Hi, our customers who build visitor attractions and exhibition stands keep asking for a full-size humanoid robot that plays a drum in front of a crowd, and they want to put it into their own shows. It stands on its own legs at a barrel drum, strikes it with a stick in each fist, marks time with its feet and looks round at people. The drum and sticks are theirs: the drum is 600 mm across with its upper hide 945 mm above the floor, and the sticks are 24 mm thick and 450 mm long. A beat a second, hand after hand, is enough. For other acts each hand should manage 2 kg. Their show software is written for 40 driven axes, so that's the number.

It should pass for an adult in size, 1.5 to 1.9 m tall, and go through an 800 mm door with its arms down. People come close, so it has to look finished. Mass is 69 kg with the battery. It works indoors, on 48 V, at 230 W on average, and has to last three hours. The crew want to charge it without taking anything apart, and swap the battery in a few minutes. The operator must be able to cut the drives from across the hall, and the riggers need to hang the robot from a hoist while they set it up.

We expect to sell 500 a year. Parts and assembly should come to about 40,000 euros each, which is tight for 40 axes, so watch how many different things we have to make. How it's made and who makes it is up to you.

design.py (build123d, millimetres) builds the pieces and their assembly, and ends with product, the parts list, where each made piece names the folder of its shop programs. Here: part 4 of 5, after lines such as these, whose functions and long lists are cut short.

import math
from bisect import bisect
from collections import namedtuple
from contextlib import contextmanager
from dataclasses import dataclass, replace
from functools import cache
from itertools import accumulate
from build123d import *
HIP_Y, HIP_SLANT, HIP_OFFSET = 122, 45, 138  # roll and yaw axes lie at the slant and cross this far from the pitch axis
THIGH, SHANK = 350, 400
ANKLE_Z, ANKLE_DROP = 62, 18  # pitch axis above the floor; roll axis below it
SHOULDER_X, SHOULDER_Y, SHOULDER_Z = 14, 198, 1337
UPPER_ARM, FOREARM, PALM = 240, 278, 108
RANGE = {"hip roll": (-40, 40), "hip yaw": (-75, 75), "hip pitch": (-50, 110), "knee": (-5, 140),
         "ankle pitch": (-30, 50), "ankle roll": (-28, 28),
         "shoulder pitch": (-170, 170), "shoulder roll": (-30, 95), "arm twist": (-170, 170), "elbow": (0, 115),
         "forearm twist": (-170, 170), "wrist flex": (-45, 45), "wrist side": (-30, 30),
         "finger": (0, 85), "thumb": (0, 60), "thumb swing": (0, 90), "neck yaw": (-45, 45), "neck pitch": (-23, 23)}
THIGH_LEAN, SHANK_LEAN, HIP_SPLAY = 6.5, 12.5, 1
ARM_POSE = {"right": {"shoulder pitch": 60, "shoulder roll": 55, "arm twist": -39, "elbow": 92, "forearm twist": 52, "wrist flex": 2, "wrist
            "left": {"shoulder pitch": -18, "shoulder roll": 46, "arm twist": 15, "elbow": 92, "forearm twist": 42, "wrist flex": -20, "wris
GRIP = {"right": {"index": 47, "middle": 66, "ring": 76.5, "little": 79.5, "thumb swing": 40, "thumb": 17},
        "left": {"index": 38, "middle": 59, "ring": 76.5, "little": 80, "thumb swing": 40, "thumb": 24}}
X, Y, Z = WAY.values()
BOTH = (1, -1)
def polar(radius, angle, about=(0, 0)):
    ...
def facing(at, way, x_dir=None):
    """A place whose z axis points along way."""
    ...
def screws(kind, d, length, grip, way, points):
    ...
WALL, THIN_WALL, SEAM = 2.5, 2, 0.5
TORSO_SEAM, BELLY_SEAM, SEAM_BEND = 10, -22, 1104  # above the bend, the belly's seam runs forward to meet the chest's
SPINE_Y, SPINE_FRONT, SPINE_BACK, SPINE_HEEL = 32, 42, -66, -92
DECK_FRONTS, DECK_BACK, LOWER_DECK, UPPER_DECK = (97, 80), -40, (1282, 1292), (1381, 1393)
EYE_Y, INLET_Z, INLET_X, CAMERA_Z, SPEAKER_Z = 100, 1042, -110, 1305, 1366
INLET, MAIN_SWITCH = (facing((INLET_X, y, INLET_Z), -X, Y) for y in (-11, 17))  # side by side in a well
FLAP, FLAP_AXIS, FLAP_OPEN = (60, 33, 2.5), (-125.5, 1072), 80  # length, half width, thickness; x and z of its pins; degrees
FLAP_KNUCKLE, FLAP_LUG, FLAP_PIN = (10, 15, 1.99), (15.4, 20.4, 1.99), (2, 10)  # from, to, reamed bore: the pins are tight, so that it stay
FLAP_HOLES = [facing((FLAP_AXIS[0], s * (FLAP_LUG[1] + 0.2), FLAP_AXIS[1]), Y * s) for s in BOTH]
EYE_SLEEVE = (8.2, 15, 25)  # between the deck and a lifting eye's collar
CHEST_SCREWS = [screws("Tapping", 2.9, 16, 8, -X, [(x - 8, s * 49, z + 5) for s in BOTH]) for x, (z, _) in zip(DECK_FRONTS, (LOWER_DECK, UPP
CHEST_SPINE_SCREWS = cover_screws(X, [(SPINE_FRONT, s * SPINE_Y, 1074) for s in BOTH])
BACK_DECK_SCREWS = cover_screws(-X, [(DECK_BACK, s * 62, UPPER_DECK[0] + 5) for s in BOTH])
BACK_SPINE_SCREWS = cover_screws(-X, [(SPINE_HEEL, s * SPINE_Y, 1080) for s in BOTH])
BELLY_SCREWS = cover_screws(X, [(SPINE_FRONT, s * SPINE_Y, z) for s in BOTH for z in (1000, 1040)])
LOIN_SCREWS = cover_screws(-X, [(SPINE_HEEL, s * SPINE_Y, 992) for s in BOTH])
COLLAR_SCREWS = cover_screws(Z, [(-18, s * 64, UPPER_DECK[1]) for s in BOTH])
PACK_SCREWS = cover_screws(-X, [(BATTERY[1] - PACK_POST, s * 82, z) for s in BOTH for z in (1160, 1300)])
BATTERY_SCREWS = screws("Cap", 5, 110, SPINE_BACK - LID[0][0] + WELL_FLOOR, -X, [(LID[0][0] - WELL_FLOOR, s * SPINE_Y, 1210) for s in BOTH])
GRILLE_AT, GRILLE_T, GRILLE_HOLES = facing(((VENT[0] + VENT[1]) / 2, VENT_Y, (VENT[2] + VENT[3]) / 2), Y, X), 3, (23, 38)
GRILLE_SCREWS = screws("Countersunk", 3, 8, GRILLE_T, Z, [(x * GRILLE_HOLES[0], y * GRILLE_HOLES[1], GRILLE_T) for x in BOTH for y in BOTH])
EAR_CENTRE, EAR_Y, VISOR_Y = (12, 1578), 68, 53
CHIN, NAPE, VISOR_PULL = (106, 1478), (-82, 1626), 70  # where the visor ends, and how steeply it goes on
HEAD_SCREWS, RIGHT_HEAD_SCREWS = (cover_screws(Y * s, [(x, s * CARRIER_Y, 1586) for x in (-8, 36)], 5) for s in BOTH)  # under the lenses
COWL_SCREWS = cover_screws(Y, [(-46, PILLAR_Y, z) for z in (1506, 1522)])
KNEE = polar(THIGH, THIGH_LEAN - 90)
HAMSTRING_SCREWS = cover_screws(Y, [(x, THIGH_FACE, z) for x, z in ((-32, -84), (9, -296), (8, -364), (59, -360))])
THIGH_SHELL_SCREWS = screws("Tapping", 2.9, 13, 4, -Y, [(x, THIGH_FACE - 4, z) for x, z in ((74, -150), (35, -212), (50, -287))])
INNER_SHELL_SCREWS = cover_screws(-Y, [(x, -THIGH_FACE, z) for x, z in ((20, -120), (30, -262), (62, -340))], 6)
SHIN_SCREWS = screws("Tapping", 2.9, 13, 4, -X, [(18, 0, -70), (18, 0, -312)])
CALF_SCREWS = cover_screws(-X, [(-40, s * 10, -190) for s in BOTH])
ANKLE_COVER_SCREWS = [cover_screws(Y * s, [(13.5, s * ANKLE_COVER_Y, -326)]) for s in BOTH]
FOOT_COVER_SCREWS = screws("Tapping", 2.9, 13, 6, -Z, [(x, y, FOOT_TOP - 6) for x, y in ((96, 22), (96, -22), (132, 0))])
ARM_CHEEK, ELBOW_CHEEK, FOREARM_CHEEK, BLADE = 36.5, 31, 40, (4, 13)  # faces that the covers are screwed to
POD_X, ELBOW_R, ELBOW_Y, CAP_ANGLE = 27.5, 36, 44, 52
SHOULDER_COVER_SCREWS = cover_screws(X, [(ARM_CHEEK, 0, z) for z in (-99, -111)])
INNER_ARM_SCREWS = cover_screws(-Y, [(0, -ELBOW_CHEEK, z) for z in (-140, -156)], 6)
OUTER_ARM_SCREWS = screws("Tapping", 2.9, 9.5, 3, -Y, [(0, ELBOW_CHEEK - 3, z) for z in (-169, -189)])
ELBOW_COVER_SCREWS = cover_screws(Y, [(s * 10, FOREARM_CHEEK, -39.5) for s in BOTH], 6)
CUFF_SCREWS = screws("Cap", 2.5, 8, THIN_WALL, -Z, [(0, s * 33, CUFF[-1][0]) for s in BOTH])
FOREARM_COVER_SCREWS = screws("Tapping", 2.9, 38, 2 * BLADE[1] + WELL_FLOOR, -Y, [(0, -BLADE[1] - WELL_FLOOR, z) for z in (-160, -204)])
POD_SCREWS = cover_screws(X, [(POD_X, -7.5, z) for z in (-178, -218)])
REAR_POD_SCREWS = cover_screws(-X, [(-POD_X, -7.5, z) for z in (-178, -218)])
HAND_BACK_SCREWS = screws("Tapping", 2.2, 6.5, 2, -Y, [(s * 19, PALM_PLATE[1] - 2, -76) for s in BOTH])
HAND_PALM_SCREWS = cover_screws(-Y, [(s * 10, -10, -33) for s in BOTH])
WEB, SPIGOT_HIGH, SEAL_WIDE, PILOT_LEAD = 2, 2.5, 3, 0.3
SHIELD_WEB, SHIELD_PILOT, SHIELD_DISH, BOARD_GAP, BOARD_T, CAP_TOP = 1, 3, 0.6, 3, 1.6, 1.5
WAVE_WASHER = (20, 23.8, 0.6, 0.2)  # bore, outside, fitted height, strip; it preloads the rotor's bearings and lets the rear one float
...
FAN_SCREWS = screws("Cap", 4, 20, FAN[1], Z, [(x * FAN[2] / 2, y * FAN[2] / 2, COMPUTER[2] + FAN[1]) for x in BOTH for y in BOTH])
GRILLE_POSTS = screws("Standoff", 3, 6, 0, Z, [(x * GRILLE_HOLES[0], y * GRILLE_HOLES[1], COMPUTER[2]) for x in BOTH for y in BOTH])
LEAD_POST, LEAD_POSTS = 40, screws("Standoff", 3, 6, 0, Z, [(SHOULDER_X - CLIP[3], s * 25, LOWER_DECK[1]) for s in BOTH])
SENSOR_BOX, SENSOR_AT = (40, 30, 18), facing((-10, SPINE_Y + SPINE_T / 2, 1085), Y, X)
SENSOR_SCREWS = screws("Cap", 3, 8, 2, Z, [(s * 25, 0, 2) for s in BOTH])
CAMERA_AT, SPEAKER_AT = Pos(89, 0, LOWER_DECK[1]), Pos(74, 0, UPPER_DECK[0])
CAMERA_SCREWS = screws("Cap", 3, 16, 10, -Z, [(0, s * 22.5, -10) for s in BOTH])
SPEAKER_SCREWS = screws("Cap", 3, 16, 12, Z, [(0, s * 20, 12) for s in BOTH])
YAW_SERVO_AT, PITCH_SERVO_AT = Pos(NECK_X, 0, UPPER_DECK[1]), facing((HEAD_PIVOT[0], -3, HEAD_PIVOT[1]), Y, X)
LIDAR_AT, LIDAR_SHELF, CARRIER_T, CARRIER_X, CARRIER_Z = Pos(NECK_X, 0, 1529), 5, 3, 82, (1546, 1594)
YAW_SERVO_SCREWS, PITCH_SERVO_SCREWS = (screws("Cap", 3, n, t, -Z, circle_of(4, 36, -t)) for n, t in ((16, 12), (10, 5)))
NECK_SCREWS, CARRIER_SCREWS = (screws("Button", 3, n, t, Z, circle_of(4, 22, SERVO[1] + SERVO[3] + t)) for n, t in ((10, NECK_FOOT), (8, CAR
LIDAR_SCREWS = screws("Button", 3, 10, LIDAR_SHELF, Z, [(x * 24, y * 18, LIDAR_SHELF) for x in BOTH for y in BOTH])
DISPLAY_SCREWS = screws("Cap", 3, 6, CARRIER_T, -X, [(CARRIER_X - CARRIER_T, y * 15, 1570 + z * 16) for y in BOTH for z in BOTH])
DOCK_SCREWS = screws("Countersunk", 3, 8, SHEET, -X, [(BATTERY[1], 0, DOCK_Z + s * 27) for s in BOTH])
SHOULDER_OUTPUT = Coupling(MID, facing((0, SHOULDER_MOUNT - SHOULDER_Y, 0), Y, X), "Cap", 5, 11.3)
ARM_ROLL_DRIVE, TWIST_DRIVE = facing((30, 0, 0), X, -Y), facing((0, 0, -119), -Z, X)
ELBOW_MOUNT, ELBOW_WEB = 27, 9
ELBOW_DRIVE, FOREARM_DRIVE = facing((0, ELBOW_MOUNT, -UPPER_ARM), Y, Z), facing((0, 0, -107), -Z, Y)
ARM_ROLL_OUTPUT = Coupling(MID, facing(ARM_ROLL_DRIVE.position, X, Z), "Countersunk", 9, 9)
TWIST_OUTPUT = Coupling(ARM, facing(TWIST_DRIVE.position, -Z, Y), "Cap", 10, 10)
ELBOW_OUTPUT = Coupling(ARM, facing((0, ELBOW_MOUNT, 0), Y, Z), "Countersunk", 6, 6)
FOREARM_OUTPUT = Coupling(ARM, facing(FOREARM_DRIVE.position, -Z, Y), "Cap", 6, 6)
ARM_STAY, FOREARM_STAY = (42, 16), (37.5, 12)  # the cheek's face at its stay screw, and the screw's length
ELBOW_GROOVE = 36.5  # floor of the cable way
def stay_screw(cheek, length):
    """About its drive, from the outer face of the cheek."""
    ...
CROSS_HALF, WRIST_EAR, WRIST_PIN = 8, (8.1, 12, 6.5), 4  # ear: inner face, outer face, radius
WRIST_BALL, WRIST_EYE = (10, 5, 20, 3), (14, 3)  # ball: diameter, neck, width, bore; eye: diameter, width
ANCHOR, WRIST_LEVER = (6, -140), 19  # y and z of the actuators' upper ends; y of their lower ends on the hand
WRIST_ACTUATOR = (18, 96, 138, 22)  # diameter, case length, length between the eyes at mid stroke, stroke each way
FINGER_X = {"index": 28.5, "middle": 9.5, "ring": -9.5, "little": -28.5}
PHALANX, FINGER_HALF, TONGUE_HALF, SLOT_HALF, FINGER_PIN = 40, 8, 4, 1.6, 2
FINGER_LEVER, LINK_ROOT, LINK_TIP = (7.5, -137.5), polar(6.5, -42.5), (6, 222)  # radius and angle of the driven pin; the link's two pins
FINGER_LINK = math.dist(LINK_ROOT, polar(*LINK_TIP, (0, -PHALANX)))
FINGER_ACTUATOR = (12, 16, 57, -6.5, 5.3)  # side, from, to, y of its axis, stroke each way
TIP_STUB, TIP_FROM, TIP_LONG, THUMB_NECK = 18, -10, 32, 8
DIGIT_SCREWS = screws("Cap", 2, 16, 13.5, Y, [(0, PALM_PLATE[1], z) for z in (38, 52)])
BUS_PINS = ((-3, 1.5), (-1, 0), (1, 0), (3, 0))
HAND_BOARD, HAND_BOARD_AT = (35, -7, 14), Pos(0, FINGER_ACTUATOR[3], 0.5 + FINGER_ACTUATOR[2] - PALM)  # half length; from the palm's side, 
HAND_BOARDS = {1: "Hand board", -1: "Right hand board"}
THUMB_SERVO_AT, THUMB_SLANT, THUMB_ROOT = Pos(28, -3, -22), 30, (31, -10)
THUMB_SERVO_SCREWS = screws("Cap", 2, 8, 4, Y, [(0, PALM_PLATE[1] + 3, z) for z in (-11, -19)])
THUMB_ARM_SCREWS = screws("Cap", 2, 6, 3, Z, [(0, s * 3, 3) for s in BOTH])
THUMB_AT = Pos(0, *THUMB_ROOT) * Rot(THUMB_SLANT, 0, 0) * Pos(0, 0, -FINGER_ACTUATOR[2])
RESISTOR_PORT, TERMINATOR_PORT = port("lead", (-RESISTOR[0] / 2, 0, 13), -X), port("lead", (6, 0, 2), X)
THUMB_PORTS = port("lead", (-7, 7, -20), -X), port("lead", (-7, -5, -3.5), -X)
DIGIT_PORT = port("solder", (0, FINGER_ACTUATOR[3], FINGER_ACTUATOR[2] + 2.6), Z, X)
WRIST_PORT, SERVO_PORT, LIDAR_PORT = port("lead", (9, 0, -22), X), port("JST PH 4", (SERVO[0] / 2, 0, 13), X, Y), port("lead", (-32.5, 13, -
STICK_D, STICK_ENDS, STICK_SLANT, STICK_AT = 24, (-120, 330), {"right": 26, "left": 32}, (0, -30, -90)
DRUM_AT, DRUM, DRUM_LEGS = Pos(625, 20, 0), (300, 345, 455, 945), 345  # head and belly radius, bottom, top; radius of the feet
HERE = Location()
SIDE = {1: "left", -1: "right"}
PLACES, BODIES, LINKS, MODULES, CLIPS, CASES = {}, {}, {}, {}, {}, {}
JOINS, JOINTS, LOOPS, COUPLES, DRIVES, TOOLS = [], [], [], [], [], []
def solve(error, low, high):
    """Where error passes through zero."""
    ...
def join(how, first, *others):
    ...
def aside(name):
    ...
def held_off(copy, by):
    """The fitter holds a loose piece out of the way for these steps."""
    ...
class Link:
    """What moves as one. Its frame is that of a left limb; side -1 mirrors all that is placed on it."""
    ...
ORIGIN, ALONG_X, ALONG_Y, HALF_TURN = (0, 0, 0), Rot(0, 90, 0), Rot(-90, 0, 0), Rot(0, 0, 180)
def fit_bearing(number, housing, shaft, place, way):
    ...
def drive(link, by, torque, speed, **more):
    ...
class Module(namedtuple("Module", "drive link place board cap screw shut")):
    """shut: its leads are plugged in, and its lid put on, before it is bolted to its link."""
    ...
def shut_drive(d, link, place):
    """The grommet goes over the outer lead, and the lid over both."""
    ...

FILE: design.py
def fit_drive(d, fixed, place, out, coupling, speed, *moves, axis=None, board=None, shut=False):
    """Builds a drive from the rear, and bolts it to the link that carries it."""
    size, up, at = f"Size {d.od}", Plane(place).z_dir, lambda z: place * Pos(0, 0, z)
    front, rear, name = up * 110, up * -110, out.joint.split(" ", 1)[1]
    rotor = fixed.hinge(f"{name} rotor", f"{name} rotor", place.position, up, rest=Pos(-place.position))
    kit, own = (HIP, "Yaw") if d is YAW else (d, size)  # the yaw drive has the hip drive's rotor
    with aside(f"{out.joint} drive") as module:
        housing = fixed.fit(f"{d.name} drive housing", place)
        for row in range(d.rows):
            level = Pos(0, 0, -WEB - (row + 1) * d.bearing[2])
            fixed.bring([fixed.put(f"{size} roller outer ring", place * level), out.put(f"{size} roller inner ring", coupling.place * level)], rear)
        seal = fixed.fit(f"{size} lip seal", at(SPIGOT_HIGH - SEAL_WIDE), front)
        with aside(f"{out.joint} output") as output:
            flange = out.fit(f"{own} output flange", coupling.place)
            tube, = fixed.bring([out.put(f"{d.name} encoder tube", coupling.place)], rear)
        fixed.bring([output], front)
        _, carrier = fixed.bring([fixed.put(f"{d.name} ring gear", place), out.put(f"{d.name} planet carrier", coupling.place)], rear)
        fixed.screw(d.gear_screws(), place)
        out.screw(d.carrier_screws(), coupling.place)
        with aside(f"{out.joint} rotor") as spindle:
            shaft = rotor.fit(f"{kit.name} rotor shaft", at(d.back - kit.back))
            magnets = rotor.fit(f"{size} magnet rotor", at(d.stack_back), front)
            first = fit_bearing(6802, fixed, rotor, at(d.hub_front + 1), front)
            sun = rotor.fit(f"{d.name} sun gear", place, front)
            second = fit_bearing(6802, fixed, rotor, at(d.back + SHIELD_DISH + WAVE_WASHER[2]), rear)
        fixed.bring([spindle], rear)
        coils = fixed.fit(f"{size} stator", at(d.stack_back), rear)
        fixed.fit("Wave washer", at(d.back + SHIELD_DISH), rear)
        fixed.fit(f"{size} bearing shield", at(d.back), rear)
        fast = rotor.fit("Rotor encoder magnet", at(d.back + TRACK_FACE), rear)
        slow, = fixed.bring([out.put("Output encoder magnet", coupling.place * Pos(0, 0, d.board_z + MAGNET_GAP))], rear)
        board = fixed.fit(board or f"Driver board {d.board}", at(d.board_z) * Rot(180, 0, 0), rear)
        fixed.screw(d.board_screws().sided(fixed.side), place)
        bush = fixed.fit("Cable bush", at(d.board_z) * Rot(180, 0, 0), rear)
        if d is LEG:
            switches = place * Pos(0, fixed.side * SWITCH_ROW, d.board_z - BOARD_T - SWITCH_HIGH)
            with aside(f"{out.joint} cap") as padded:
                cap = fixed.fit(f"{size} drive cap", at(d.back))
                join("glue", cap, fixed.fit("Heat pad", switches * Pos(0, 0, -HEAT_PAD[3]), up * 30))
            fixed.bring([padded], rear)
        else:
            cap = fixed.fit(f"{size} drive cap", at(d.back), rear)
        fixed.screw(d.cap_screws(), place)
        pin = "Grooved pin 2x10" if d is ARM else f"Pin {d.output[3]}x10"
        dowel, = fixed.bring([out.put(pin, coupling.place * d.dowel() * facing(Z * 4, -Z))], front)
        if shut:
            shut_drive(d, fixed, place)
    fixed.bring([module], *(moves or [rear]))
    bolts = fixed.screw(d.mount_screws(), place)
    join("press", housing, seal)
    join("press", board, bush)
    join("press", shaft, sun, first[1], second[1])
    join("press", flange, dowel, tube)
    join("glue", housing, coils)
    join("glue", shaft, magnets, fast)
    join("glue", tube, slow)
    join("solder", coils, board)
    turns = math.copysign(d.ratio, JOINTS[-1]["axis"].dot(next(j["axis"] for j in JOINTS if j["name"] == out.joint)))
    COUPLES.append({"follows": rotor.joint, "drive": out.joint, "ratio": turns, "between": [sun, carrier], "unit": True})
    drive(axis or out, [coils, magnets], d.torque, speed)
    MODULES[out.joint] = Module(d, fixed, place, board, cap, bolts[0], shut)


def capped_bearing(housing, shaft, pin, place):
    """A 6001 on the end of a pin, shut in by its cap."""
    out = Plane(place).z_dir * 40
    join("press", pin, fit_bearing(6001, housing, shaft, place * Pos(0, 0, -SMALL_BEARING[2]), out)[1])
    housing.cover("Bearing cap", BEARING_CAP_SCREWS, place, 40)


def build_hips(torso, sides):
    centre, cups = Link(torso.name, PELVIS), {}
    centre.fit("Pelvis")
    with aside("keel") as keel:
        bar = centre.fit("Keel")
        for p in PELVIS_DOWELS + BEAM_DOWELS:
            join("press", bar, centre.fit("Pin {}x{}".format(*KEEL_DOWEL), p * Pos(0, 0, -KEEL_DOWEL[1] / 2), Plane(p).z_dir * 30))
    centre.bring([keel], Z * -60)
    centre.screw(KEEL_SCREWS)
    waist = centre.fit("Waist block", HERE, Z * 60)
    centre.screw(WAIST_SCREWS, reach=140)
    centre.cover("Brake resistor", RESISTOR_SCREWS, RESISTOR_AT)
    for side in sides:  # before the roll drives, which stand in line with these screws
        dowels = [side.put("Pin {}x{}".format(*SPINE_DOWEL), PELVIS * p * Pos(0, 0, -SPINE_DOWEL[1])) for p in SPINE_DOWELS]
        join("press", waist, *side.bring(dowels, Y * 40))
        side.fit("Spine plate", Pos(0, SPINE_Y, 0), Y * 20, Z * 120)
        side.screw(SPINE_SCREWS, PELVIS, 120)
    for s in BOTH:
        pelvis = Link(torso.name, PELVIS * Pos(0, HIP_Y, 0), s)
        cup = pelvis.hinge("hip roll", "hip cup", ORIGIN, Z, HIP_SPLAY)
        fit_drive(HIP, pelvis, ROLL_DRIVE, cup, ROLL_OUTPUT, 460)
        body = cup.cover("Hip yaw cup", ROLL_OUTPUT.screws(), travel=130)
        pin = cup.fit("Pin 12x30", Pos(0, 0, BEAM[0]), Z * -40)
        join("press", body, pin)
        for link, blanks in ((pelvis, PELVIS_BLANKS), (cup, CUP_BLANKS)):
            for blank in blanks:
                link.screw(blank)
        cups[s] = pelvis, cup, pin
    centre.fit("Hip beam", HERE, Z * -100)
    for pelvis, cup, pin in cups.values():
        capped_bearing(pelvis, cup, pin, facing((0, 0, BEAM[0]), -Z, X))
    centre.screw(BEAM_SCREWS)  # once the beam has settled on its dowels and bearings
    for _, cup, _ in cups.values():
        yoke = cup.hinge("hip yaw", "hip yoke", (YAW_MOUNT, 0, 0), X, HIP_SPLAY, Pos(HIP_OFFSET - YAW_MOUNT, 0, 0))
        fit_drive(YAW, cup, YAW_DRIVE, yoke, YAW_OUTPUT, 460)
        yoke.cover("Hip yoke", YAW_OUTPUT.screws())
        yoke.clip("yoke", YOKE_CLIP, SMALL_CLIP)
        thigh = yoke.hinge("hip pitch", "thigh", ORIGIN, -Y, THIGH_LEAN, Rot(0, THIGH_LEAN - HIP_SLANT, 0))
        fit_drive(LEG, yoke, PITCH_DRIVE, thigh, PITCH_OUTPUT, 570, Y * -28, X * 200, shut=True)
        build_leg(thigh)


def build_foot(foot, cross):
    with aside(foot.name) as built:
        foot.fit("Foot plate")
        with aside(cross.name) as pivot:
            body = cross.fit("Ankle cross")
            pin = cross.fit("Pin 12x80", Pos(-40, 0, -ANKLE_DROP) * ALONG_X, X * 90)
            join("press", body, pin)
            for turned in (HERE, HALF_TURN):
                out = Plane(turned).x_dir * 30
                cross.fit("Spacer 12x1", turned * Pos(BLOCK_X - 1, 0, -ANKLE_DROP) * ALONG_X, out)
                join("press", pin, fit_bearing(6001, foot, cross, turned * Pos(BLOCK_X, 0, -ANKLE_DROP) * ALONG_X, out)[1])
                foot.fit("Foot bearing block", turned, out)
        foot.bring([pivot], Z * 60)
        foot.fit("Heel post", HERE, Z * 60)
        for bolts in FOOT_SCREWS:
            foot.screw(bolts)
        foot.fit("Foot cover", HERE, Z * 90)
    return built, body


def strut(top, bottom, across):
    """A place at top whose z axis points away from bottom, and whose y axis lies nearest to across."""
    up = (top - bottom).normalized()
    return facing(top, up, across.cross(up))


def build_ankle_rod(shank, foot, level, s, axis, other):
    """The drive, crank and rod that work the heel's ball on side s."""
    place, heel = ANKLE_DRIVES[level], Pos(-ANKLE_CRANK, s * (HEEL_HALF + BALL[2] / 2), 0)
    face, out = (CRANK_FACES[0], -Z) if level == "lower" else (CRANK_FACES[1], Z)
    eye, low = Vector(ANKLE_CRANK, 0, face) + out * BALL[2] / 2, shank.local(foot, heel).position
    backward = facing(place.position, Plane(place).z_dir, -X)
    angle = solve(lambda a: ((backward * Rot(0, 0, a) * Pos(eye)).position - low).length - ROD_LENGTH[level], -80, 80)
    turned = backward * Rot(0, 0, angle)
    crank = shank.carry("hinge", f"{level} ankle crank", f"{level} ankle crank", place.position, -Y, shank.frame * turned)
    fit_drive(MID, shank, place, crank, ANKLE_OUTPUT, 345, axis=axis)
    lever = 2 if other is foot else 2 * abs(heel.position.Y) / ANKLE_CRANK  # both drives work each axis
    DRIVES[-1] |= {"with": other.joint, "rated": round(lever * MID.torque[0]), "peak": round(lever * MID.torque[1])}
    crank.cover("Ankle crank", ANKLE_OUTPUT.screws(), travel=40)
    shank.fit("Stop collar", place * CRANK_STOP.seats[0] * Pos(0, 0, -CRANK_STOP.grip), Plane(place).z_dir * 30)
    shank.screw(CRANK_STOP, place)
    frame = shank.frame * strut((turned * Pos(eye)).position, low, Y)
    rod = crank.carry("ball", f"{level} ankle rod", f"{level} ankle rod", eye, Plane(crank.frame.inverse() * frame).z_dir, frame)
    LOOPS.append({"type": "ball", "between": [rod.name, foot.name], "at": foot.point(heel.position), "axis": foot.way(Y)})

    def hang():
        with aside(rod.name) as built:
            bar = rod.fit(f"{level.title()} ankle rod")
            for z, link, at in ((0, crank, Pos(eye) * Rot(90, 0, 0)), (-ROD_LENGTH[level], foot, heel)):
                join("press", bar, rod.bring([rod.put("Rod bearing race", Pos(0, 0, z)), link.put("Rod bearing ball", at)], Y * 40)[0])
        foot.bring([built], X * -80)
        crank.screw(screws("Cap", 6, 30, BALL[2], out, [eye + out * BALL[2] / 2]))
        foot.screw(HEEL_BALL_SCREWS[s < 0])

    return hang


def build_leg(thigh):
    knee, handed = (KNEE[0], 0, KNEE[1]), thigh.handed
    inner = thigh.cover(handed("inner thigh frame"), PITCH_OUTPUT.screws())
    join("press", inner, thigh.fit("Crank bush", PITCH_OUTPUT.place * Pos(0, 0, LEG.stand), Y * 40))
    dowels = [thigh.put("Pin {}x{}".format(*THIGH_DOWEL), Pos(x, THIGH_SPLIT - THIGH_DOWEL[1] / 2, z) * ALONG_Y) for x, z in THIGH_DOWELS]
    join("press", inner, *thigh.bring(dowels, Y * 40))
    shank = thigh.hinge("knee", "shank", knee, Y, THIGH_LEAN + SHANK_LEAN, Rot(0, -THIGH_LEAN, 0))
    cross = shank.hinge("ankle pitch", "ankle cross", (0, 0, -SHANK), -Y, SHANK_LEAN)
    foot = cross.hinge("ankle roll", "foot", (0, 0, -ANKLE_DROP), X, -SPLAY, Pos(0, 0, ANKLE_DROP))
    crank = thigh.hinge("knee crank", "knee crank", ORIGIN, Y, -CRANK_ANGLE)
    link = crank.hinge("knee link", "knee link", (CRANK_R, 0, 0), Y, CRANK_ANGLE - THIGH_LEAN)
    LOOPS.append({"between": [link.name, shank.name], "at": link.point((0, sum(LINK_Y) / 2, -THIGH)), "axis": link.way(Y)})
    with aside(shank.name) as lower_leg:
        frame = shank.fit(handed("shank frame"))
        shank.clip("shank", SHANK_CLIP)
        rods = [build_ankle_rod(shank, foot, "lower", 1, foot, cross), build_ankle_rod(shank, foot, "upper", -1, cross, foot)]
        end = ANKLE_DRIVES["lower"] * facing((6, 0, MID.end + CAP_TOP), Z, -X)  # under the cap's top
        join("glue", MODULES[f"{SIDE[shank.side]} lower ankle crank"].cap, shank.fit("Bus terminator", end, Plane(end).x_dir * 7, Y * -20))
        built, body = build_foot(foot, cross)
        cross.bring([built], Z * -80)
        with held_off(foot.last["Foot cover"], Z * 76):
            pin = cross.fit("Pin 12x50", Pos(0, -25, 0) * ALONG_Y, Y * 70)
            join("press", body, pin)
            for s in BOTH:
                cross.fit("Spacer 12x3", facing((0, s * (FORK[0] - 1), 0), Y * s), Y * s * 40)
                capped_bearing(shank, cross, pin, facing((0, s * FORK[1], -SHANK), Y * s, X))
        foot.screw(FOOT_COVER_SCREWS)
        join("glue", foot.last["Foot plate"], foot.fit("Sole", HERE, Z * -30))
        shank.cover(handed("calf cover"), CALF_SCREWS)
        for half, bolts in zip("AB"[::shank.side], ANKLE_COVER_SCREWS):
            shank.cover(f"Ankle cover {half}", bolts, travel=40)
        for s in BOTH:
            join("press", frame, shank.fit("Knee bush", facing((0, s * (KNEE_HALF - KNEE_FLANGE[2]), 0), Y * s), Y * s * 40))
        for hang in rods:
            hang()
        with aside(link.name) as bushed:
            bar = link.fit("Knee link", Pos(0, sum(LINK_Y) / 2, 0))
            join("press", bar, *link.bring([link.put("Knee link bush", Pos(0, LINK_Y[0], z) * ALONG_Y) for z in (0, -THIGH)], Y * 30))
        link.bring([bushed], Z * 60)
        join("press", frame, shank.fit("Knee lever pin", Pos(KNEE_LEVER[0], -KNEE_HALF, KNEE_LEVER[1]) * ALONG_Y, Y * 70))
    thigh.bring([lower_leg], Y * 150)
    with aside(f"{thigh.name} outer half") as outer_half:
        thigh.fit(handed("outer thigh frame"))
        for name, place in THIGH_CLIPS.items():
            thigh.clip(name, place)
        fit_drive(LEG, thigh, KNEE_DRIVE, crank, CRANK_OUTPUT, 570, axis=shank)
        crank.fit("Knee crank", HERE, Y * -60)
        crank.screw(CRANK_OUTPUT.screws())
    thigh.bring([outer_half], Y * 100)
    thigh.screw(THIGH_SCREWS)
    thigh.fit("Knee pin", KNEE_AT * facing(ORIGIN, -Y), Y * 100)
    thigh.cover("Knee pin cap", KNEE_PIN_SCREW, KNEE_AT * facing(ORIGIN, -Y), 40)


def clothe_leg(s):
    thigh, shank = LINKS[f"{SIDE[s]} thigh", s], LINKS[f"{SIDE[s]} shank", s]
    for joint in ("hip yaw", "lower ankle crank"):
        shut_drive(*MODULES[f"{SIDE[s]} {joint}"][:3])
    shank.fit("Shin cover", HERE, X * 130)
    shank.screw(SHIN_SCREWS, reach=110)
    shell = thigh.fit(thigh.handed("thigh shell"), HERE, Y * 120)
    thigh.screw(THIGH_SHELL_SCREWS, reach=90)
    join("glue", shell, thigh.fit(thigh.handed("thigh inset"), HERE, Y * 40))
    thigh.cover(thigh.handed("hamstring cover"), HAMSTRING_SCREWS, travel=120)
    thigh.cover(thigh.handed("inner thigh cover"), INNER_SHELL_SCREWS, travel=60)


def build_torso(torso, sides):
    for side in sides:
        side.cover("Motion computer" if side.side > 0 else "Perception computer", COMPUTER_SCREWS, COMPUTER_AT)
        side.fit("Computer fan", COMPUTER_AT * Pos(0, 0, COMPUTER[2]), Y * 40)
        side.screw(FAN_SCREWS, COMPUTER_AT)
        side.bring([side.put("Grille post", p) for p in GRILLE_POSTS.at(COMPUTER_AT).seats], Y * 40)
        side.cover("Inertial unit" if side.side > 0 else "Stop receiver", SENSOR_SCREWS, SENSOR_AT)
    front = COMPUTER_AT.position.X + COMPUTER_X + COMPUTER[0] / 2
    sides[1].tie_mount("speaker", "Perception computer", (front, 86, 1232), X, Z, 2.2)
    torso.bring([torso.put("Board spacer", p * Pos(0, 0, -POWER_BOARD_SCREWS.grip)) for p in POWER_BOARD_SCREWS.at(POWER_BOARD_AT).seats], X * 40)
    torso.cover("Power board", POWER_BOARD_SCREWS, POWER_BOARD_AT)
    with aside("lower deck") as lower:
        torso.fit("Lower deck")
        torso.tie_mount("deck", "Lower deck", (30, -21, sum(LOWER_DECK) / 2), Y, Z, 5.6)
        for s in BOTH:
            torso.tie_mount(f"{SIDE[s]} deck", "Lower deck", (54, s * 64, LOWER_DECK[1]), Z, Y * s, 3.6)
        torso.fit("Depth camera", CAMERA_AT, Z * 40)
        torso.screw(CAMERA_SCREWS, CAMERA_AT)
    torso.bring([lower], Z * 60)
    torso.screw(DECK_SCREWS)
    for side in sides:
        side.fit("Lead post", LEAD_POSTS.seats[0], Z * 20)
        side.clip("post", Pos(LEAD_POSTS.seats[0].position + (CLIP[3], 0, LEAD_POST)) * Rot(0, 0, 180), SMALL_CLIP)
    torso.cover("Handle shelf", SHELF_SCREWS)
    with aside("upper deck") as upper:
        torso.fit("Upper deck")
        torso.fit("Speaker", SPEAKER_AT, Z * -40)
        torso.screw(SPEAKER_SCREWS, SPEAKER_AT)
        build_neck(torso)
    shoulders = []
    for side in sides:
        pose = ARM_POSE[SIDE[side.side]]
        shoulders.append(side.hinge("shoulder pitch", "shoulder", (SHOULDER_X, SHOULDER_Y, SHOULDER_Z), -Y, pose["shoulder pitch"]))
        with aside(f"{SIDE[side.side]} shoulder plate") as plate:
            join("glue", side.fit("Shoulder plate", SHOULDER_DRIVE), side.fit("Shoulder light", SHOULDER_DRIVE * Pos(0, 0, MID.plate), Y * 30))
            fit_drive(MID, side, SHOULDER_DRIVE, shoulders[-1], SHOULDER_OUTPUT, 170)
        side.bring([plate], Y * 120)
    torso.bring([upper], Z * 80)
    for side in sides:
        side.screw(SHOULDER_PLATE_SCREWS, SHOULDER_DRIVE)
    for shoulder in shoulders:
        build_arm(shoulder, ARM_POSE[SIDE[shoulder.side]])


def fit_servo(piece, fixed, place, out, torque, way):
    pair = fixed.bring([fixed.put(f"{piece} case", place), out.put(f"{piece} output", HERE if piece == "Thumb servo" else place)], way)
    drive(out, pair, torque, 115)


def build_neck(torso):
    neck = torso.carry("hinge", "neck yaw", "neck", YAW_SERVO_AT.position, Z, HERE, range=list(RANGE["neck yaw"]))
    head = neck.carry("hinge", "neck pitch", "head", PITCH_SERVO_AT.position, Y, HERE, range=list(RANGE["neck pitch"]))
    fit_servo("Neck servo", torso, YAW_SERVO_AT, neck, (1.5, 4), Z * 50)
    torso.screw(YAW_SERVO_SCREWS, YAW_SERVO_AT)
    torso.cover("Collar", COLLAR_SCREWS)
    neck.fit("Neck frame", HERE, Z * 50)
    neck.screw(NECK_SCREWS, YAW_SERVO_AT)
    neck.tie_mount("neck", "Neck frame", (-40, 0, LIDAR_AT.position.Z + LIDAR_SHELF), Z, X, 4)
    neck.fit("Lidar", LIDAR_AT, X * 100)
    neck.screw(LIDAR_SCREWS, LIDAR_AT)
    fit_servo("Neck servo", neck, PITCH_SERVO_AT, head, (1.5, 4), Y * 50)
    neck.screw(PITCH_SERVO_SCREWS, PITCH_SERVO_AT)
    with aside("face") as face:
        head.fit("Head carrier")
        head.fit("Face display", HERE, X * 40)
        head.screw(DISPLAY_SCREWS, reach=110)
    head.bring([face], X * 100)
    head.screw(CARRIER_SCREWS, PITCH_SERVO_AT)


def hang_flap(torso):
    """It stands open over the charger's plug, and shuts only once that is out."""
    at = Vector(FLAP_AXIS[0], 0, FLAP_AXIS[1])
    flap = torso.carry("hinge", "charge flap", "charge flap", at, Y, Pos(at) * Rot(0, FLAP_OPEN, 0), range=[-10, 46])
    leaf = flap.fit("Charge flap", facing(X * FLAP[2], -X, -Z), Z * -40)
    pins = [torso.fit("Pin {}x{}".format(*FLAP_PIN), p * Pos(0, 0, -FLAP_PIN[1] - 0.2), Plane(p).z_dir * 20) for p in FLAP_HOLES]
    join("press", torso.last["Back shell"], *pins)
    JOINTS[-1]["holds_by"] = [pins[0], leaf]


def clothe_torso(torso):
    neck, head = LINKS["neck", 1], LINKS["head", 1]
    for piece, z in (("Eye sleeve", UPPER_DECK[1]), ("Lifting eye", UPPER_DECK[1] + EYE_SLEEVE[2])):
        torso.bring([torso.put(piece, Pos(TORSO_SEAM, s * EYE_Y, z)) for s in BOTH], Z * 60)
    for side in SIDE.values():
        shut_drive(*MODULES[f"{side} hip roll"][:3])
    torso.cover("Belly cover", BELLY_SCREWS, travel=150)
    torso.cover("Loin cover", LOIN_SCREWS, travel=150)
    torso.cover("Chest shell", CHEST_SPINE_SCREWS, travel=130)
    for bolts in CHEST_SCREWS:
        torso.screw(bolts, reach=160)
    with aside("battery tray") as tray:
        torso.fit("Battery tray")
        torso.fit("Battery dock", HERE, X * 40)
        torso.screw(DOCK_SCREWS, reach=100)
        torso.bring([torso.put("Pack post", p) for p in PACK_POSTS.seats], X * -40)
        torso.bring([torso.put("Lock nut", p * facing(Z * -SHEET, -Z)) for p in PACK_POSTS.seats], X * 20)
    torso.bring([tray], X * -100)
    torso.screw(TRAY_SCREWS, reach=100)
    with aside("back") as back:
        torso.fit("Back shell")
        for piece, place in (("Charge socket", INLET), ("Main switch", MAIN_SWITCH)):
            torso.fit(piece, place, X * -40)
            torso.fit("Socket nut", place * Pos(0, 0, -WALL - 3), X * 150)
        hang_flap(torso)
    torso.bring([back], X * -180)
    torso.screw(BACK_DECK_SCREWS)
    torso.screw(BACK_SPINE_SCREWS)
    torso.fit("Charge plug", INLET, X * -90)
    torso.cover("Pack cover", PACK_SCREWS, travel=120)
    lean = polar(70, 90 + HANDLE_LEAN)
    torso.fit("Pack handle", HERE, (lean[0], 0, lean[1]))
    torso.screw(HANDLE_SCREWS)
    torso.fit("Battery", HERE, X * -120)
    torso.cover("Battery lid", BATTERY_SCREWS)
    lean = polar(200, VISOR_PULL)
    for s in BOTH:
        Link(torso.name, HERE, s).cover("Side grille", GRILLE_SCREWS, GRILLE_AT, 20)
        half = Link(neck.name, neck.frame, s)
        half.cover(half.handed("neck cowl"), COWL_SCREWS, travel=40)
        half = Link(head.name, head.frame, s)
        shell = half.cover(half.handed("head shell"), HEAD_SCREWS)
        join("glue", shell, half.fit("Ear light", facing((EAR_CENTRE[0], EAR_Y, EAR_CENTRE[1]), Y, Z), Y * 30),
             half.fit(half.handed("ear lens"), HERE, Y * 30))  # the lens is on tape, and peels off to free the screws
        if s > 0:  # the right shell comes off alone
            join("glue", shell, head.fit("Visor", HERE, Y * -8, (lean[0], 0, lean[1])))

def build_digit(mount, place, name, angle):
    """A finger, or the thumb, with its actuator. Gives the actuator's case."""
    base, thumb = Link(mount.name, mount.frame * place, mount.side), name == "thumb"
    limits = RANGE["thumb" if thumb else "finger"]
    first = base.hinge(name, name, ORIGIN, -X, angle, limits=limits)
    pin = polar(FINGER_LEVER[0], FINGER_LEVER[1] - angle)
    rod = base.carry("slide", f"{name} screw", f"{name} rod", (0, FINGER_ACTUATOR[3], FINGER_ACTUATOR[1]), Z, base.frame * Pos(0, 0, pin[1]))
    LOOPS.append({"type": "slot", "between": [rod.name, first.name], "at": base.point((0, *pin)), "axis": base.way(X), "along": base.way(Y)})
    press = lambda link, body, half, spot: join("press", body, link.fit(f"Grooved pin 2x{2 * half}", Pos(-half, *spot) * ALONG_X, X * 25))
    with aside(first.name) as built:
        root = base.fit("Finger base")
        pair = base.bring([base.put("Finger actuator case"), rod.put("Finger actuator rod")], Y * -25)
        if thumb:
            body = stub = first.fit("Thumb end", HERE, Z * -30)
            end, tip = first, Pos(0, 0, TIP_FROM - THUMB_NECK)
        else:
            anchor = first.local(base, Pos(0, *LINK_ROOT)).position
            far = lambda a: Vector(0, *polar(LINK_TIP[0], LINK_TIP[1] - a, (0, -PHALANX)))
            curl = solve(lambda a: (far(a) - anchor).length - FINGER_LINK, -5, 110)
            end, tip = first.hinge(f"{name} end", f"{name} end", (0, 0, -PHALANX), -X, curl), Pos(0, 0, TIP_FROM)
            link = base.carry("hinge", f"{name} link", f"{name} link", (0, *LINK_ROOT), -X, first.frame * facing(anchor, X, far(curl) - anchor))
            LOOPS.append({"between": [link.name, end.name], "at": first.point(far(curl)), "axis": first.way(X)})
            link.fit("Finger link", HERE, X * 30)
            press(base, root, TONGUE_HALF, LINK_ROOT)
            stub, = link.bring([end.put("Finger end")], X * 30)
            press(end, stub, TONGUE_HALF, polar(*LINK_TIP))
            body = first.fit("Finger phalanx", HERE, Y * 30)
            press(first, body, FINGER_HALF, (0, -PHALANX))
        press(first, body, FINGER_HALF, (0, 0))
        press(first, body, FINGER_HALF, polar(*FINGER_LEVER))
        join("glue", stub, end.fit("Fingertip", tip, Z * -30))
    drive(first, pair, (0.4, 1 if thumb else 0.8), 115)
    base.bring([built], X * 60 if thumb else Y * -60)
    base.screw(DIGIT_SCREWS)
    CASES[first.name] = pair[0]
    return pair[0]


def build_hand(hand, pose):
    with aside(hand.name) as built:
        palm = hand.fit(hand.handed("palm frame"))
        cases = [build_digit(hand, Pos(x, 0, -PALM), name, pose[name]) for name, x in FINGER_X.items()]
        join("solder", hand.fit(HAND_BOARDS[hand.side], HAND_BOARD_AT, Z * 4, Y * -40), *cases)
        arm = hand.hinge("thumb swing", "thumb arm", THUMB_SERVO_AT.position, -Z, pose["thumb swing"], Rot(0, 0, -90))
        fit_servo("Thumb servo", hand, THUMB_SERVO_AT, arm, (0.5, 1), Y * -40)
        hand.screw(THUMB_SERVO_SCREWS, THUMB_SERVO_AT)
        arm.cover("Thumb arm", THUMB_ARM_SCREWS, HERE, 30)
    return built, palm


def build_wrist_actuator(forearm, hand, s):
    x, name = s * (WRIST_EAR[2] + WRIST_BALL[2] / 2), "front wrist" if s > 0 else "rear wrist"
    top, lever = Vector(x, *ANCHOR), Vector(x, WRIST_LEVER, 0)
    low = forearm.local(hand, Pos(lever)).position
    frame = strut(top, low, X)
    case = forearm.carry("ball", f"{name} actuator", f"{name} actuator", top, Plane(frame).z_dir, forearm.frame * frame)
    rod = case.carry("slide", f"{name} screw", f"{name} rod", (0, 0, -WRIST_ACTUATOR[1]), -Z, case.frame * Pos(0, 0, -(top - low).length))
    LOOPS.append({"type": "ball", "between": [rod.name, hand.name], "at": hand.point(lever), "axis": hand.way(X)})
    unit = forearm.bring([case.put("Wrist actuator case"), rod.put("Wrist actuator rod"), forearm.put("Wrist actuator ball", Pos(top) * Rot(0, 0, 90)),
                          hand.put("Wrist actuator ball", Pos(lever) * Rot(0, 0, 90))], Plane(forearm.local(hand)).y_dir * 60)
    for link, centre in ((forearm, top), (hand, lever)):
        link.screw(screws("Cap", 3, 25, WRIST_BALL[2], X * s, [centre + X * s * WRIST_BALL[2] / 2]), reach=5)
    return unit[:2]


def build_arm(shoulder, pose):
    turn_on = lambda link, joint, body, at, axis, rest=HERE: link.hinge(joint, body, at, axis, pose[joint], rest)
    upper = turn_on(shoulder, "shoulder roll", "upper arm", ORIGIN, X)
    lower = turn_on(upper, "arm twist", "elbow bracket", TWIST_DRIVE.position, Z, Pos(-TWIST_DRIVE.position))
    cuff = turn_on(lower, "elbow", "cuff", (0, 0, -UPPER_ARM), -Y)
    forearm = turn_on(cuff, "forearm twist", "forearm", FOREARM_DRIVE.position, Z, Pos(-FOREARM_DRIVE.position))
    cross = turn_on(forearm, "wrist flex", "wrist cross", (0, 0, -FOREARM), X)
    hand = turn_on(cross, "wrist side", "hand", ORIGIN, Y)
    shoulder.fit("Shoulder bracket", HERE, Y * 60)
    shoulder.screw(SHOULDER_OUTPUT.screws())
    fit_drive(MID, shoulder, ARM_ROLL_DRIVE, upper, ARM_ROLL_OUTPUT, 170, board="Fused driver board")
    with aside(upper.name) as built:
        upper.fit("Upper arm bracket")
        fit_drive(ARM, upper, TWIST_DRIVE, lower, TWIST_OUTPUT, 170, Z * 170)
        upper.screw(stay_screw(*ARM_STAY), TWIST_DRIVE)
    upper.bring([built], X * 100)
    upper.screw(ARM_ROLL_OUTPUT.screws())
    upper.tie_mount(upper.name, "Upper arm bracket", (ARM_ROLL_OUTPUT.screws().seats[0].position.X, 0, -30), X, -Z, 3.3)
    lower.fit("Elbow bracket", HERE, Z * -60)
    lower.screw(TWIST_OUTPUT.screws())
    lower.tie_mount(lower.name, "Elbow bracket", (8, ELBOW_MOUNT + ARM.plate - ELBOW_WEB, -179), -Y, -Z, 3.3)
    fit_drive(ARM, lower, ELBOW_DRIVE, cuff, ELBOW_OUTPUT, 200)
    with aside(cuff.name) as built:
        cuff.fit("Forearm bracket", HERE)
        fit_drive(ARM, cuff, FOREARM_DRIVE, forearm, FOREARM_OUTPUT, 170, Z * 150)
        cuff.screw(stay_screw(*FOREARM_STAY), FOREARM_DRIVE)
    cuff.bring([built], Y * 100)
    cuff.screw(ELBOW_OUTPUT.screws())
    cuff.cover("Forearm cuff", CUFF_SCREWS)
    frame = forearm.fit("Forearm frame", HERE, Z * -60)
    bolts = FOREARM_OUTPUT.screws()
    for s in BOTH:
        forearm.screw(bolts._replace(seats=[p for p in bolts.seats if p.position.X * s > 0]), HERE, 0.5, X * s * 50)
    forearm.tie_mount(forearm.name, "Forearm frame", (-BLADE[0], -3, -229), -X, -Z, 3)
    cross.fit("Wrist cross", HERE, Z * -30)
    join("press", frame, *[forearm.fit("Pin 4x10", facing((s * 2.2, 0, -FOREARM), X * s), X * s * 30) for s in BOTH])
    built, palm = build_hand(hand, GRIP[SIDE[hand.side]])
    hand.bring([built], Z * -60)
    join("press", palm, hand.fit("Pin 4x24", Pos(0, -WRIST_EAR[1], 0) * ALONG_Y, Y * -40))
    for s, axis, other in ((1, cross, hand), (-1, hand, cross)):
        drive(axis, build_wrist_actuator(forearm, hand, s), (3.2, 6), 115, **{"with": other.joint})
    TOOLS.append({"on": palm, "at": hand.point(STICK_AT), "payload_kg": 2})


def clothe_arm(s):
    link = lambda body: LINKS[f"{SIDE[s]} {body}", s]
    shoulder, upper, lower, cuff, forearm, hand = map(link, ("shoulder", "upper arm", "elbow bracket", "cuff", "forearm", "hand"))
    a, b = ("A", "B")[::s]
    lean = polar(100, CAP_ANGLE)
    cap = shoulder.fit("Shoulder cap", Rot(CAP_ANGLE - 90, 0, 0), (0, *lean))
    join("glue", cap, shoulder.last["Mid drive housing"])
    join("press", *[upper.cover(f"Shoulder cover {half}", SHOULDER_COVER_SCREWS, turned, 70) for half, turned in ((a, HERE), (b, HALF_TURN))])
    cuff.cover(f"Elbow cover {a}", ELBOW_COVER_SCREWS, travel=60)
    cuff.fit(f"Elbow cover {b}", HERE, Y * -60)
    cuff.screw(ELBOW_COVER_SCREWS, HALF_TURN)
    lower.fit(lower.handed("outer arm cover"), HERE, Y * 60)
    lower.screw(OUTER_ARM_SCREWS, reach=80)
    lower.cover(lower.handed("inner arm cover"), INNER_ARM_SCREWS, travel=60)
    forearm.fit("Outer forearm cover", HERE, Y * 60)
    forearm.cover("Inner forearm cover", FOREARM_COVER_SCREWS, travel=60)
    forearm.cover(f"Forearm pod {a}", POD_SCREWS, travel=30)
    forearm.fit(f"Forearm pod {b}", HALF_TURN, X * -30)
    forearm.screw(REAR_POD_SCREWS)
    hand.fit(hand.handed("hand back"), HERE, Y * 30)
    hand.screw(HAND_BACK_SCREWS)
    hand.fit(hand.handed("palm cover"), HERE, Y * -19, X * -100)
    hand.screw(HAND_PALM_SCREWS, reach=30)
    build_digit(link("thumb arm"), THUMB_AT, "thumb", GRIP[SIDE[s]]["thumb"])


def hand_stick(s):
    hand = LINKS[f"{SIDE[s]} hand", s]
    place = Pos(STICK_AT) * Rot(0, 90 + STICK_SLANT[SIDE[s]], 0)
    stick = hand.carry("slide", "stick", "stick", STICK_AT, Plane(place).z_dir, hand.frame * place, range=[0, 200], comes_out=True)
    JOINTS[-1]["holds_by"] = [LINKS[f"{SIDE[s]} ring end", s].last["Fingertip"], stick.fit("Drumstick", HERE, Z * 220)]


def set_up_drum(floor):
    floor.fit("Drum stand", DRUM_AT * Rot(0, 0, 45), X * 400)
    with aside("drum") as drum:
        barrel = floor.fit("Drum barrel", DRUM_AT)
        join("glue", barrel, floor.fit("Drum head", DRUM_AT * Pos(0, 0, DRUM[3] - 25), Z * 60),
             floor.fit("Drum head", DRUM_AT * facing((0, 0, DRUM[2] + 25), -Z), Z * -60))  # the hides are tacked on
    floor.bring([drum], Z * 90, X * 800)


def build():
    torso = Link("torso", HERE)
    sides = [Link(torso.name, HERE, s) for s in BOTH]
    build_hips(torso, sides)
    build_torso(torso, sides)
    for s in BOTH:
        clothe_leg(s)
        clothe_arm(s)
    clothe_torso(torso)
    for s in BOTH:
        hand_stick(s)
    set_up_drum(torso)
    wire()


def placed(name, piece):
    return [place * piece for place in PLACES[name]]


# ---------------------------------------------------------------- wiring
# Rail     Source                              Reaches
# +BATT    battery, 48 V, 30 A, 60 A for 10 s  power board J1, by the dock; dead until the main switch closes the battery's pilot contacts
# CHARGE   charge socket, 8 A                  only the battery's charge port, by the dock; the diode there keeps the bare socket dead
# +48V     two stop switches in series         each leg through 15 A (J2, J3), each arm through 7 A (J4, J5), from driver to driver
# +48V     shoulder roll driver, through 3 A   the arm's other drives, the wrist and the hand
# DUMP     brake chopper, on above 56.5 V      brake resistor through 5 A (J11): 1450 W, for what a full battery refuses
# +12V     a converter, 5 A                    motion computer (J6), lidar (J8), stop receiver (J10); the neck servos (J8) behind both stop contacts
# +19V     a converter, 5 A                    perception computer (J7), 65 W with all that hangs on it
# +12V     a converter in each hand, 3.5 A     four finger actuators, and through 1 A the thumb's and its servo: 2.4 A in a hard grip
# +5V      the computers                       inertial unit, depth camera, shoulder lights, face display and its ear lights
# The battery charges with the main switch on or off, and the charger never feeds the robot without it.
# A driver draws its motor's power from the bus, not its phase current: a knee at peak torque and standstill takes about 10 A. The controller
# holds each leg to 12 A (40 A for a second), each arm to 5.5 A (15 A), all below its shoulder to 2.4 A, and the whole robot to 24 A (55 A for
# two seconds), the legs first. The battery tells it its current, and warns of a trip, on a CAN bus of its own. The 48 V fuses are time-lag,
# run at four fifths of their rating at most, and are smaller than the wires behind them: 19.2 A a leg, 8 A an arm, 5 A below its shoulder.
# Above 58 V the drivers brake in their own windings.
# Each motor is soldered to its own driver, which carries its two encoders. Each limb and the neck has a CAN bus of its own (J9), a twisted pair.
# Each bus has 120 ohms in the motion computer, and at its far end: on the hand board, in the upper neck servo, or in the lower ankle drive.
# Each contact of the stop receiver holds one stop switch on; the computers stay powered. The fans hang on their computers.
# Leads that twist in a hollow shaft are of loosely laid, fine-stranded wires without a sleeve, and are tied untwisted at the middle of the
# joint's range. The arm's bear 2000 degrees a metre each way, and take 1400 at the shoulder and 1200 in the forearm.
HARNESSES = []
# Free lengths of each harness, stretch by stretch
CUT = {"leg feed": (105, 105), "hip roll lead": (120, 48), "hip yaw lead": (190, 100), "hip pitch lead": (194,), "knee lead": (105, 150, 180, 85),
       "ankle lead": (165, 60), "terminator lead": (14,), "arm feed": (225, 80), "shoulder pitch lead": (130, 143, 28), "shoulder roll lead": (125, 55),
       "arm twist lead": (140, 80), "elbow lead": (105, 34), "forearm": (155, 36, 110, 75, 90), "thumb servo lead": (65,), "thumb lead": (52,),
       "Battery lead": (245,), "Battery data lead": (90,), "Charge lead": (185,), "Motion supply": (70,), "Perception supply": (70,), "Motion fan lead": (25,),
       "Perception fan lead": (25,), "CAN lead": (65,), "Inertial lead": (110,), "Stop lead": (135,), "Switch lead": (175,),
       "Brake lead": (180,), "light lead": (125,), "Computer link": (74,), "Camera lead": (155,),
       "Speaker lead": (68, 182), "Neck": (135, 220, 92, 140, 118, 145, 140, 27, 150), "ear lead": (95,), "Charger cable": (1360,)}
CAN = (("CANH", "AWG28 silicone twisted yellow", 0.05), ("CANL", "AWG28 silicone twisted green", 0.05))
DATA_CABLE = ("4x0.08 screened twisted pair robot cable", 3)
ETHERNET = (("TX+", "orange", 0.02), ("TX-", "white", 0.02), ("RX+", "blue", 0.02), ("RX-", "grey", 0.02))
FOUR, SIX = (1, 2, 3, 4), (1, 2, 3, 6, 4, 5)


def supply(net, gauge, amps, back="GND"):
    size = gauge if isinstance(gauge, str) else f"AWG{gauge} silicone"
    return (net, f"{size} red", amps), (back, f"{size} black", amps)


def usb(amps, back="GND"):
    return ("+5V", "red", amps), (back, "black", amps), ("D+", "green", 0.02), ("D-", "white", 0.02)


LEG_BUS, SHOULDER_BUS = ((*supply("+48V", gauge, amps), *CAN, *supply("+48V", gauge, amps)) for gauge, amps in (("AWG16 PTFE flex", 7.5), (22, 3.5)))
ARM_BUS = (*supply("+48V", 22, 3), *CAN)
HEAVY_CONTACTS = {"amps": 10.5, "mm2": 1.35}  # Micro-Fit+, with its contacts for AWG16


def copy_place(copy):
    piece, number = copy.rsplit("-", 1)
    return PLACES[piece][int(number) - 1]


def plug(copy, port):
    mouth = Plane(copy_place(copy) * port.place)
    return {"on": copy, "by": port.kind, "at": mouth.origin, "out": mouth.z_dir, "row": mouth.x_dir, "keyed": "label"}


def power(ref):
    return {"board": "Power board-1", "ref": ref, "keyed": "label"}


def tie(link, piece, at, along):
    return {"tie": link.last[piece], "at": link.point(at), "along": link.way(along)}


def bedded(link, piece, at, along):
    """In a bead of silicone, in a cable way."""
    return {"by": "glue", "on": link.last[piece], "at": link.point(at), "along": link.way(along)}


class Harness:
    def __init__(self, name, after, **ends):
        self.entry = {"name": name, "after": after, "ends": ends, "holds": {}, "runs": []}
        self.lengths = iter(CUT.get(name.removeprefix("Left ").removeprefix("Right "), ()))
        HARNESSES.append(self.entry)

    def run(self, *way, cover="twisted"):
        """From an end or hold, by points and holds, to another."""
        via, holds = [], self.entry["holds"]
        for item in way:
            if via and isinstance(via[-1], str):
                via.append(next(self.lengths, 0))
            if isinstance(item, dict):
                key = next((k for k, hold in holds.items() if hold is item), f"h{len(holds) + 1}")
                holds[key], item = item, key
            via.append(item)
        self.entry["runs"].append({"via": via, **({"cover": cover} if cover else {})})
        return self

    def wires(self, cores, first="a", last="b", pins=(), to=(), nets=()):
        """nets: their names at the first end, where these differ."""
        for k, (net, wire, amps) in enumerate(cores):
            name = f"{nets[k]}>{net}" if nets and nets[k] != net else net
            self.entry.setdefault("wires", []).append([name, f"{first}.{pins[k] if pins else k + 1}", f"{last}.{to[k] if to else k + 1}", wire, amps])
        for end in (first, last) * (cores is LEG_BUS):
            self.entry["ends"][end] |= HEAVY_CONTACTS
        return self

    def cable(self, cores, first="a", last="b", to=FOUR, size=DATA_CABLE):
        cores = [[net, str(k + 1), str(to[k]), colour, amps] for k, (net, colour, amps) in enumerate(cores)]
        self.entry.setdefault("cables", []).append({"kind": size[0], "d": size[1], "from": first, "to": last, "cores": cores})
        return self


def hop(name, start, finish, bus, *way, after=None, nets=()):
    """From one driver, through its hollow shaft, to the next."""
    Harness(name, after or finish.screw, a=start.inner(), b=finish.outer()).run("a", *start.bore(), *way, "b", cover=None).wires(
        bus, pins=start.pins(bus), to=finish.pins(bus), nets=nets)


def feed(name, ref, net, first, bus, *way):
    nets = (net, "GND", f"{net}_H", f"{net}_L", net, "GND")
    Harness(name, "Lifting eye-1", a=power(ref), b=first.outer()).run("a", *way, "b", cover="braid").wires(bus, pins=SIX, to=SIX, nets=nets)


def wire_leg(s):
    side, name = SIDE[s], SIDE[s].title()
    roll, yaw, pitch, knee, upper, lower = (
        MODULES[f"{side} {j}"] for j in ("hip roll", "hip yaw", "hip pitch", "knee crank", "upper ankle crank", "lower ankle crank"))
    cup, yoke, thigh, shank = (LINKS[f"{side} {body}", s] for body in ("hip cup", "hip yoke", "thigh", "shank"))
    trunk = MODULES[f"{side} shoulder pitch"].link
    feed(f"{name} leg feed", "J2" if s > 0 else "J3", f"{name[0]}_LEG", roll, LEG_BUS, *trunk.points((80, 24, 1100), (66, 44, 1086), (48, 46, 1068)),
         tie(trunk, "Spine plate", (35, 39, 1050), -Z), *trunk.points((20, 48, 1010), (2, 68, 995)))
    hop(f"{name} hip roll lead", roll, yaw, LEG_BUS, cup.point((-10, 0, 47)), bedded(cup, "Hip yaw cup", (-25, 0, 47.5), -X), cup.point((-52, 4, 47)))
    hop(f"{name} hip yaw lead", yaw, pitch, LEG_BUS, *yoke.points((-97, -1, 0), (-88, -14, 0), (-80, -38, 0)), CLIPS[f"{side} yoke"],
        *yoke.points((-76, -70, 22), (-66, -90, 10)))
    Harness(f"{name} hip pitch lead", pitch.cap, a=pitch.inner(), b=knee.inner() | {"after": thigh.last["Knee pin cap"]}).run(
        "a", *pitch.bore(), *knee.bore()[::-1], "b", cover=None).wires(LEG_BUS, pins=SIX, to=SIX)
    Harness(f"{name} knee lead", thigh.last["Knee pin cap"], a=knee.outer(), b=upper.outer(True)).run(
        "a", *thigh.points((0, 78, -58), (-2, 60, -90)), CLIPS[f"{side} thigh"], *thigh.points((8, 38, -146), (28, 26, -164), (33, 20, -195)),
        CLIPS[f"{side} knee"], *thigh.points((30, 11, -292), (38, 10.5, -322), (56, 10.5, -345)), CLIPS[f"{side} shank"],
        *shank.points((26, 22, -72), (10, 30, -88)), "b", cover="braid").wires(LEG_BUS, pins=SIX, to=SIX)
    waist = {"by": "tape", "on": shank.last[shank.handed("shank frame")], "at": shank.point((26, 0, -198)), "along": shank.way(-Y)}
    Harness(f"{name} ankle lead", upper.screw, a=upper.outer(), b=lower.outer()).run(
        "a", *shank.points((16, 34, -94), (32, 42, -130), (33, 28, -186)), waist, shank.point((22, -28, -196)), "b", cover="braid").wires(
        LEG_BUS, pins=SIX, to=SIX)
    end = shank.last["Bus terminator"]
    Harness(f"{name} terminator lead", end, a=lower.inner(), b=plug(end, TERMINATOR_PORT)).run("a", "b").wires(CAN, pins=SIX[2:4])


def wire_arm(s):
    side, name = SIDE[s], SIDE[s].title()
    pitch, roll, twist, elbow, wrist = (MODULES[f"{side} {j}"] for j in ("shoulder pitch", "shoulder roll", "arm twist", "elbow", "forearm twist"))
    shoulder, upper, lower, cuff, forearm, hand, thumb = (
        LINKS[f"{side} {body}", s] for body in ("shoulder", "upper arm", "elbow bracket", "cuff", "forearm", "hand", "thumb arm"))
    trunk = pitch.link
    feed(f"{name} arm feed", "J4" if s > 0 else "J5", f"{name[0]}_ARM", pitch, SHOULDER_BUS,
         *trunk.points((80, 40, 1122), (80, 32, 1170), (80, 30, 1220), (62, 40, 1262), (54, 47, 1287)),
         CLIPS[f"{side} deck"], *trunk.points((58, 82, 1308), (66, 76, 1328)))
    Harness(f"{name} shoulder pitch lead", roll.screw, a=pitch.outer(True) | {"fitted_in_place": True}, b=roll.outer()).run(
        "a", *trunk.points((60, 60, 1345), (58, 28, 1344), (42, 10, 1341), (22, 10, 1338)), CLIPS[f"{side} post"],
        *pitch.bore(), shoulder.point((-9, -49, 0)),
        bedded(shoulder, "Shoulder bracket", (-20, -50, 0), -X) | {"after": shoulder.last["Shoulder bracket"]}, "b", cover=None).wires(
        SHOULDER_BUS, pins=SIX, to=SIX)
    hop(f"{name} shoulder roll lead", roll, twist, ARM_BUS, upper.point((51, 0, -10)), CLIPS[upper.name], *upper.points((50, 0, -50), (38, 0, -57)),
        after=CLIPS[upper.name]["tie"], nets=("ONWARD", "GND", "CANH", "CANL"))
    hop(f"{name} arm twist lead", twist, elbow, ARM_BUS, *lower.points((0, 0, -142), (5, 11, -160)),  # it runs on down the arm, which spreads the twist
        CLIPS[lower.name], *lower.points((6, 8, -199), (2, -12, -204), (0, -28, -207)))
    groove = ELBOW_GROOVE + 1.8
    hop(f"{name} elbow lead", elbow, wrist, ARM_BUS, cuff.point((0, groove, -9)), bedded(cuff, "Forearm bracket", (0, groove, -26), -Z), cuff.point((0, 33, -46)))

    front, rear = (LINKS[f"{side} {which} wrist actuator", s].last["Wrist actuator case"] for which in ("front", "rear"))
    board, servo = hand.last[HAND_BOARDS[s]], hand.last["Thumb servo case"]
    fork = tie(forearm, "Forearm frame", (-6.5, -5, -195), -Z)  # far down the arm, which spreads the twist
    loom = Harness(f"{name} forearm", rear, a=wrist.inner(), b={"board": board, "ref": "J1", "mm2": 0.34},
                   front=plug(front, WRIST_PORT), rear=plug(rear, WRIST_PORT))
    loom.run("a", *wrist.bore(), *forearm.points((-3, -2, -127), (-6.2, -2.5, -143), (-6.2, -1.5, -178)), fork, cover=None)
    loom.run(fork, forearm.point((-8, -2, -212)), CLIPS[forearm.name],
             forearm.point((-17, -10, -255)), *hand.points((-17, -10, -8), (-8, -7, -25)), "b", cover="braid")
    loom.run(fork, *forearm.points((-9, -12, -206), (-13, -18, -196), (-15, -18, -174)), "rear")
    loom.run(fork, *forearm.points((-8, -13, -207), (-8, -19, -196), (4, -20, -184), (14, -18, -172)), "front")
    for first, last, amps in (("a", "rear", 1.5), ("rear", "front", 1), ("front", "b", 0.5)):
        loom.wires((*supply("+48V", 22, amps), *CAN), first, last)
    leads = [{"on": servo, "by": p.kind, "at": hand.point((THUMB_SERVO_AT * p.place).position), "out": hand.way(-X)} for p in THUMB_PORTS]
    Harness(f"{name} thumb servo lead", servo, a={"board": board, "ref": "J2"}, b=leads[0]).run(
        "a", *hand.points((-20, -2, -31), (-17, 4, -40), (0, 4, -42)), "b").wires((*supply("+12V", 28, 0.4), *CAN), nets=("THUMB", "GND", "CANH", "CANL"))
    digit = CASES[f"{side} thumb"]
    pins = {str(k): (copy_place(digit) * DIGIT_PORT.place * Pos(*p)).position for k, p in enumerate(BUS_PINS, 1)}
    Harness(f"{name} thumb lead", digit, a=leads[1], b=plug(digit, DIGIT_PORT) | {"pins": pins}).run(
        "a", hand.point((14, -22, -20)), "b").wires((*supply("+12V", 28, 0.2), *CAN))
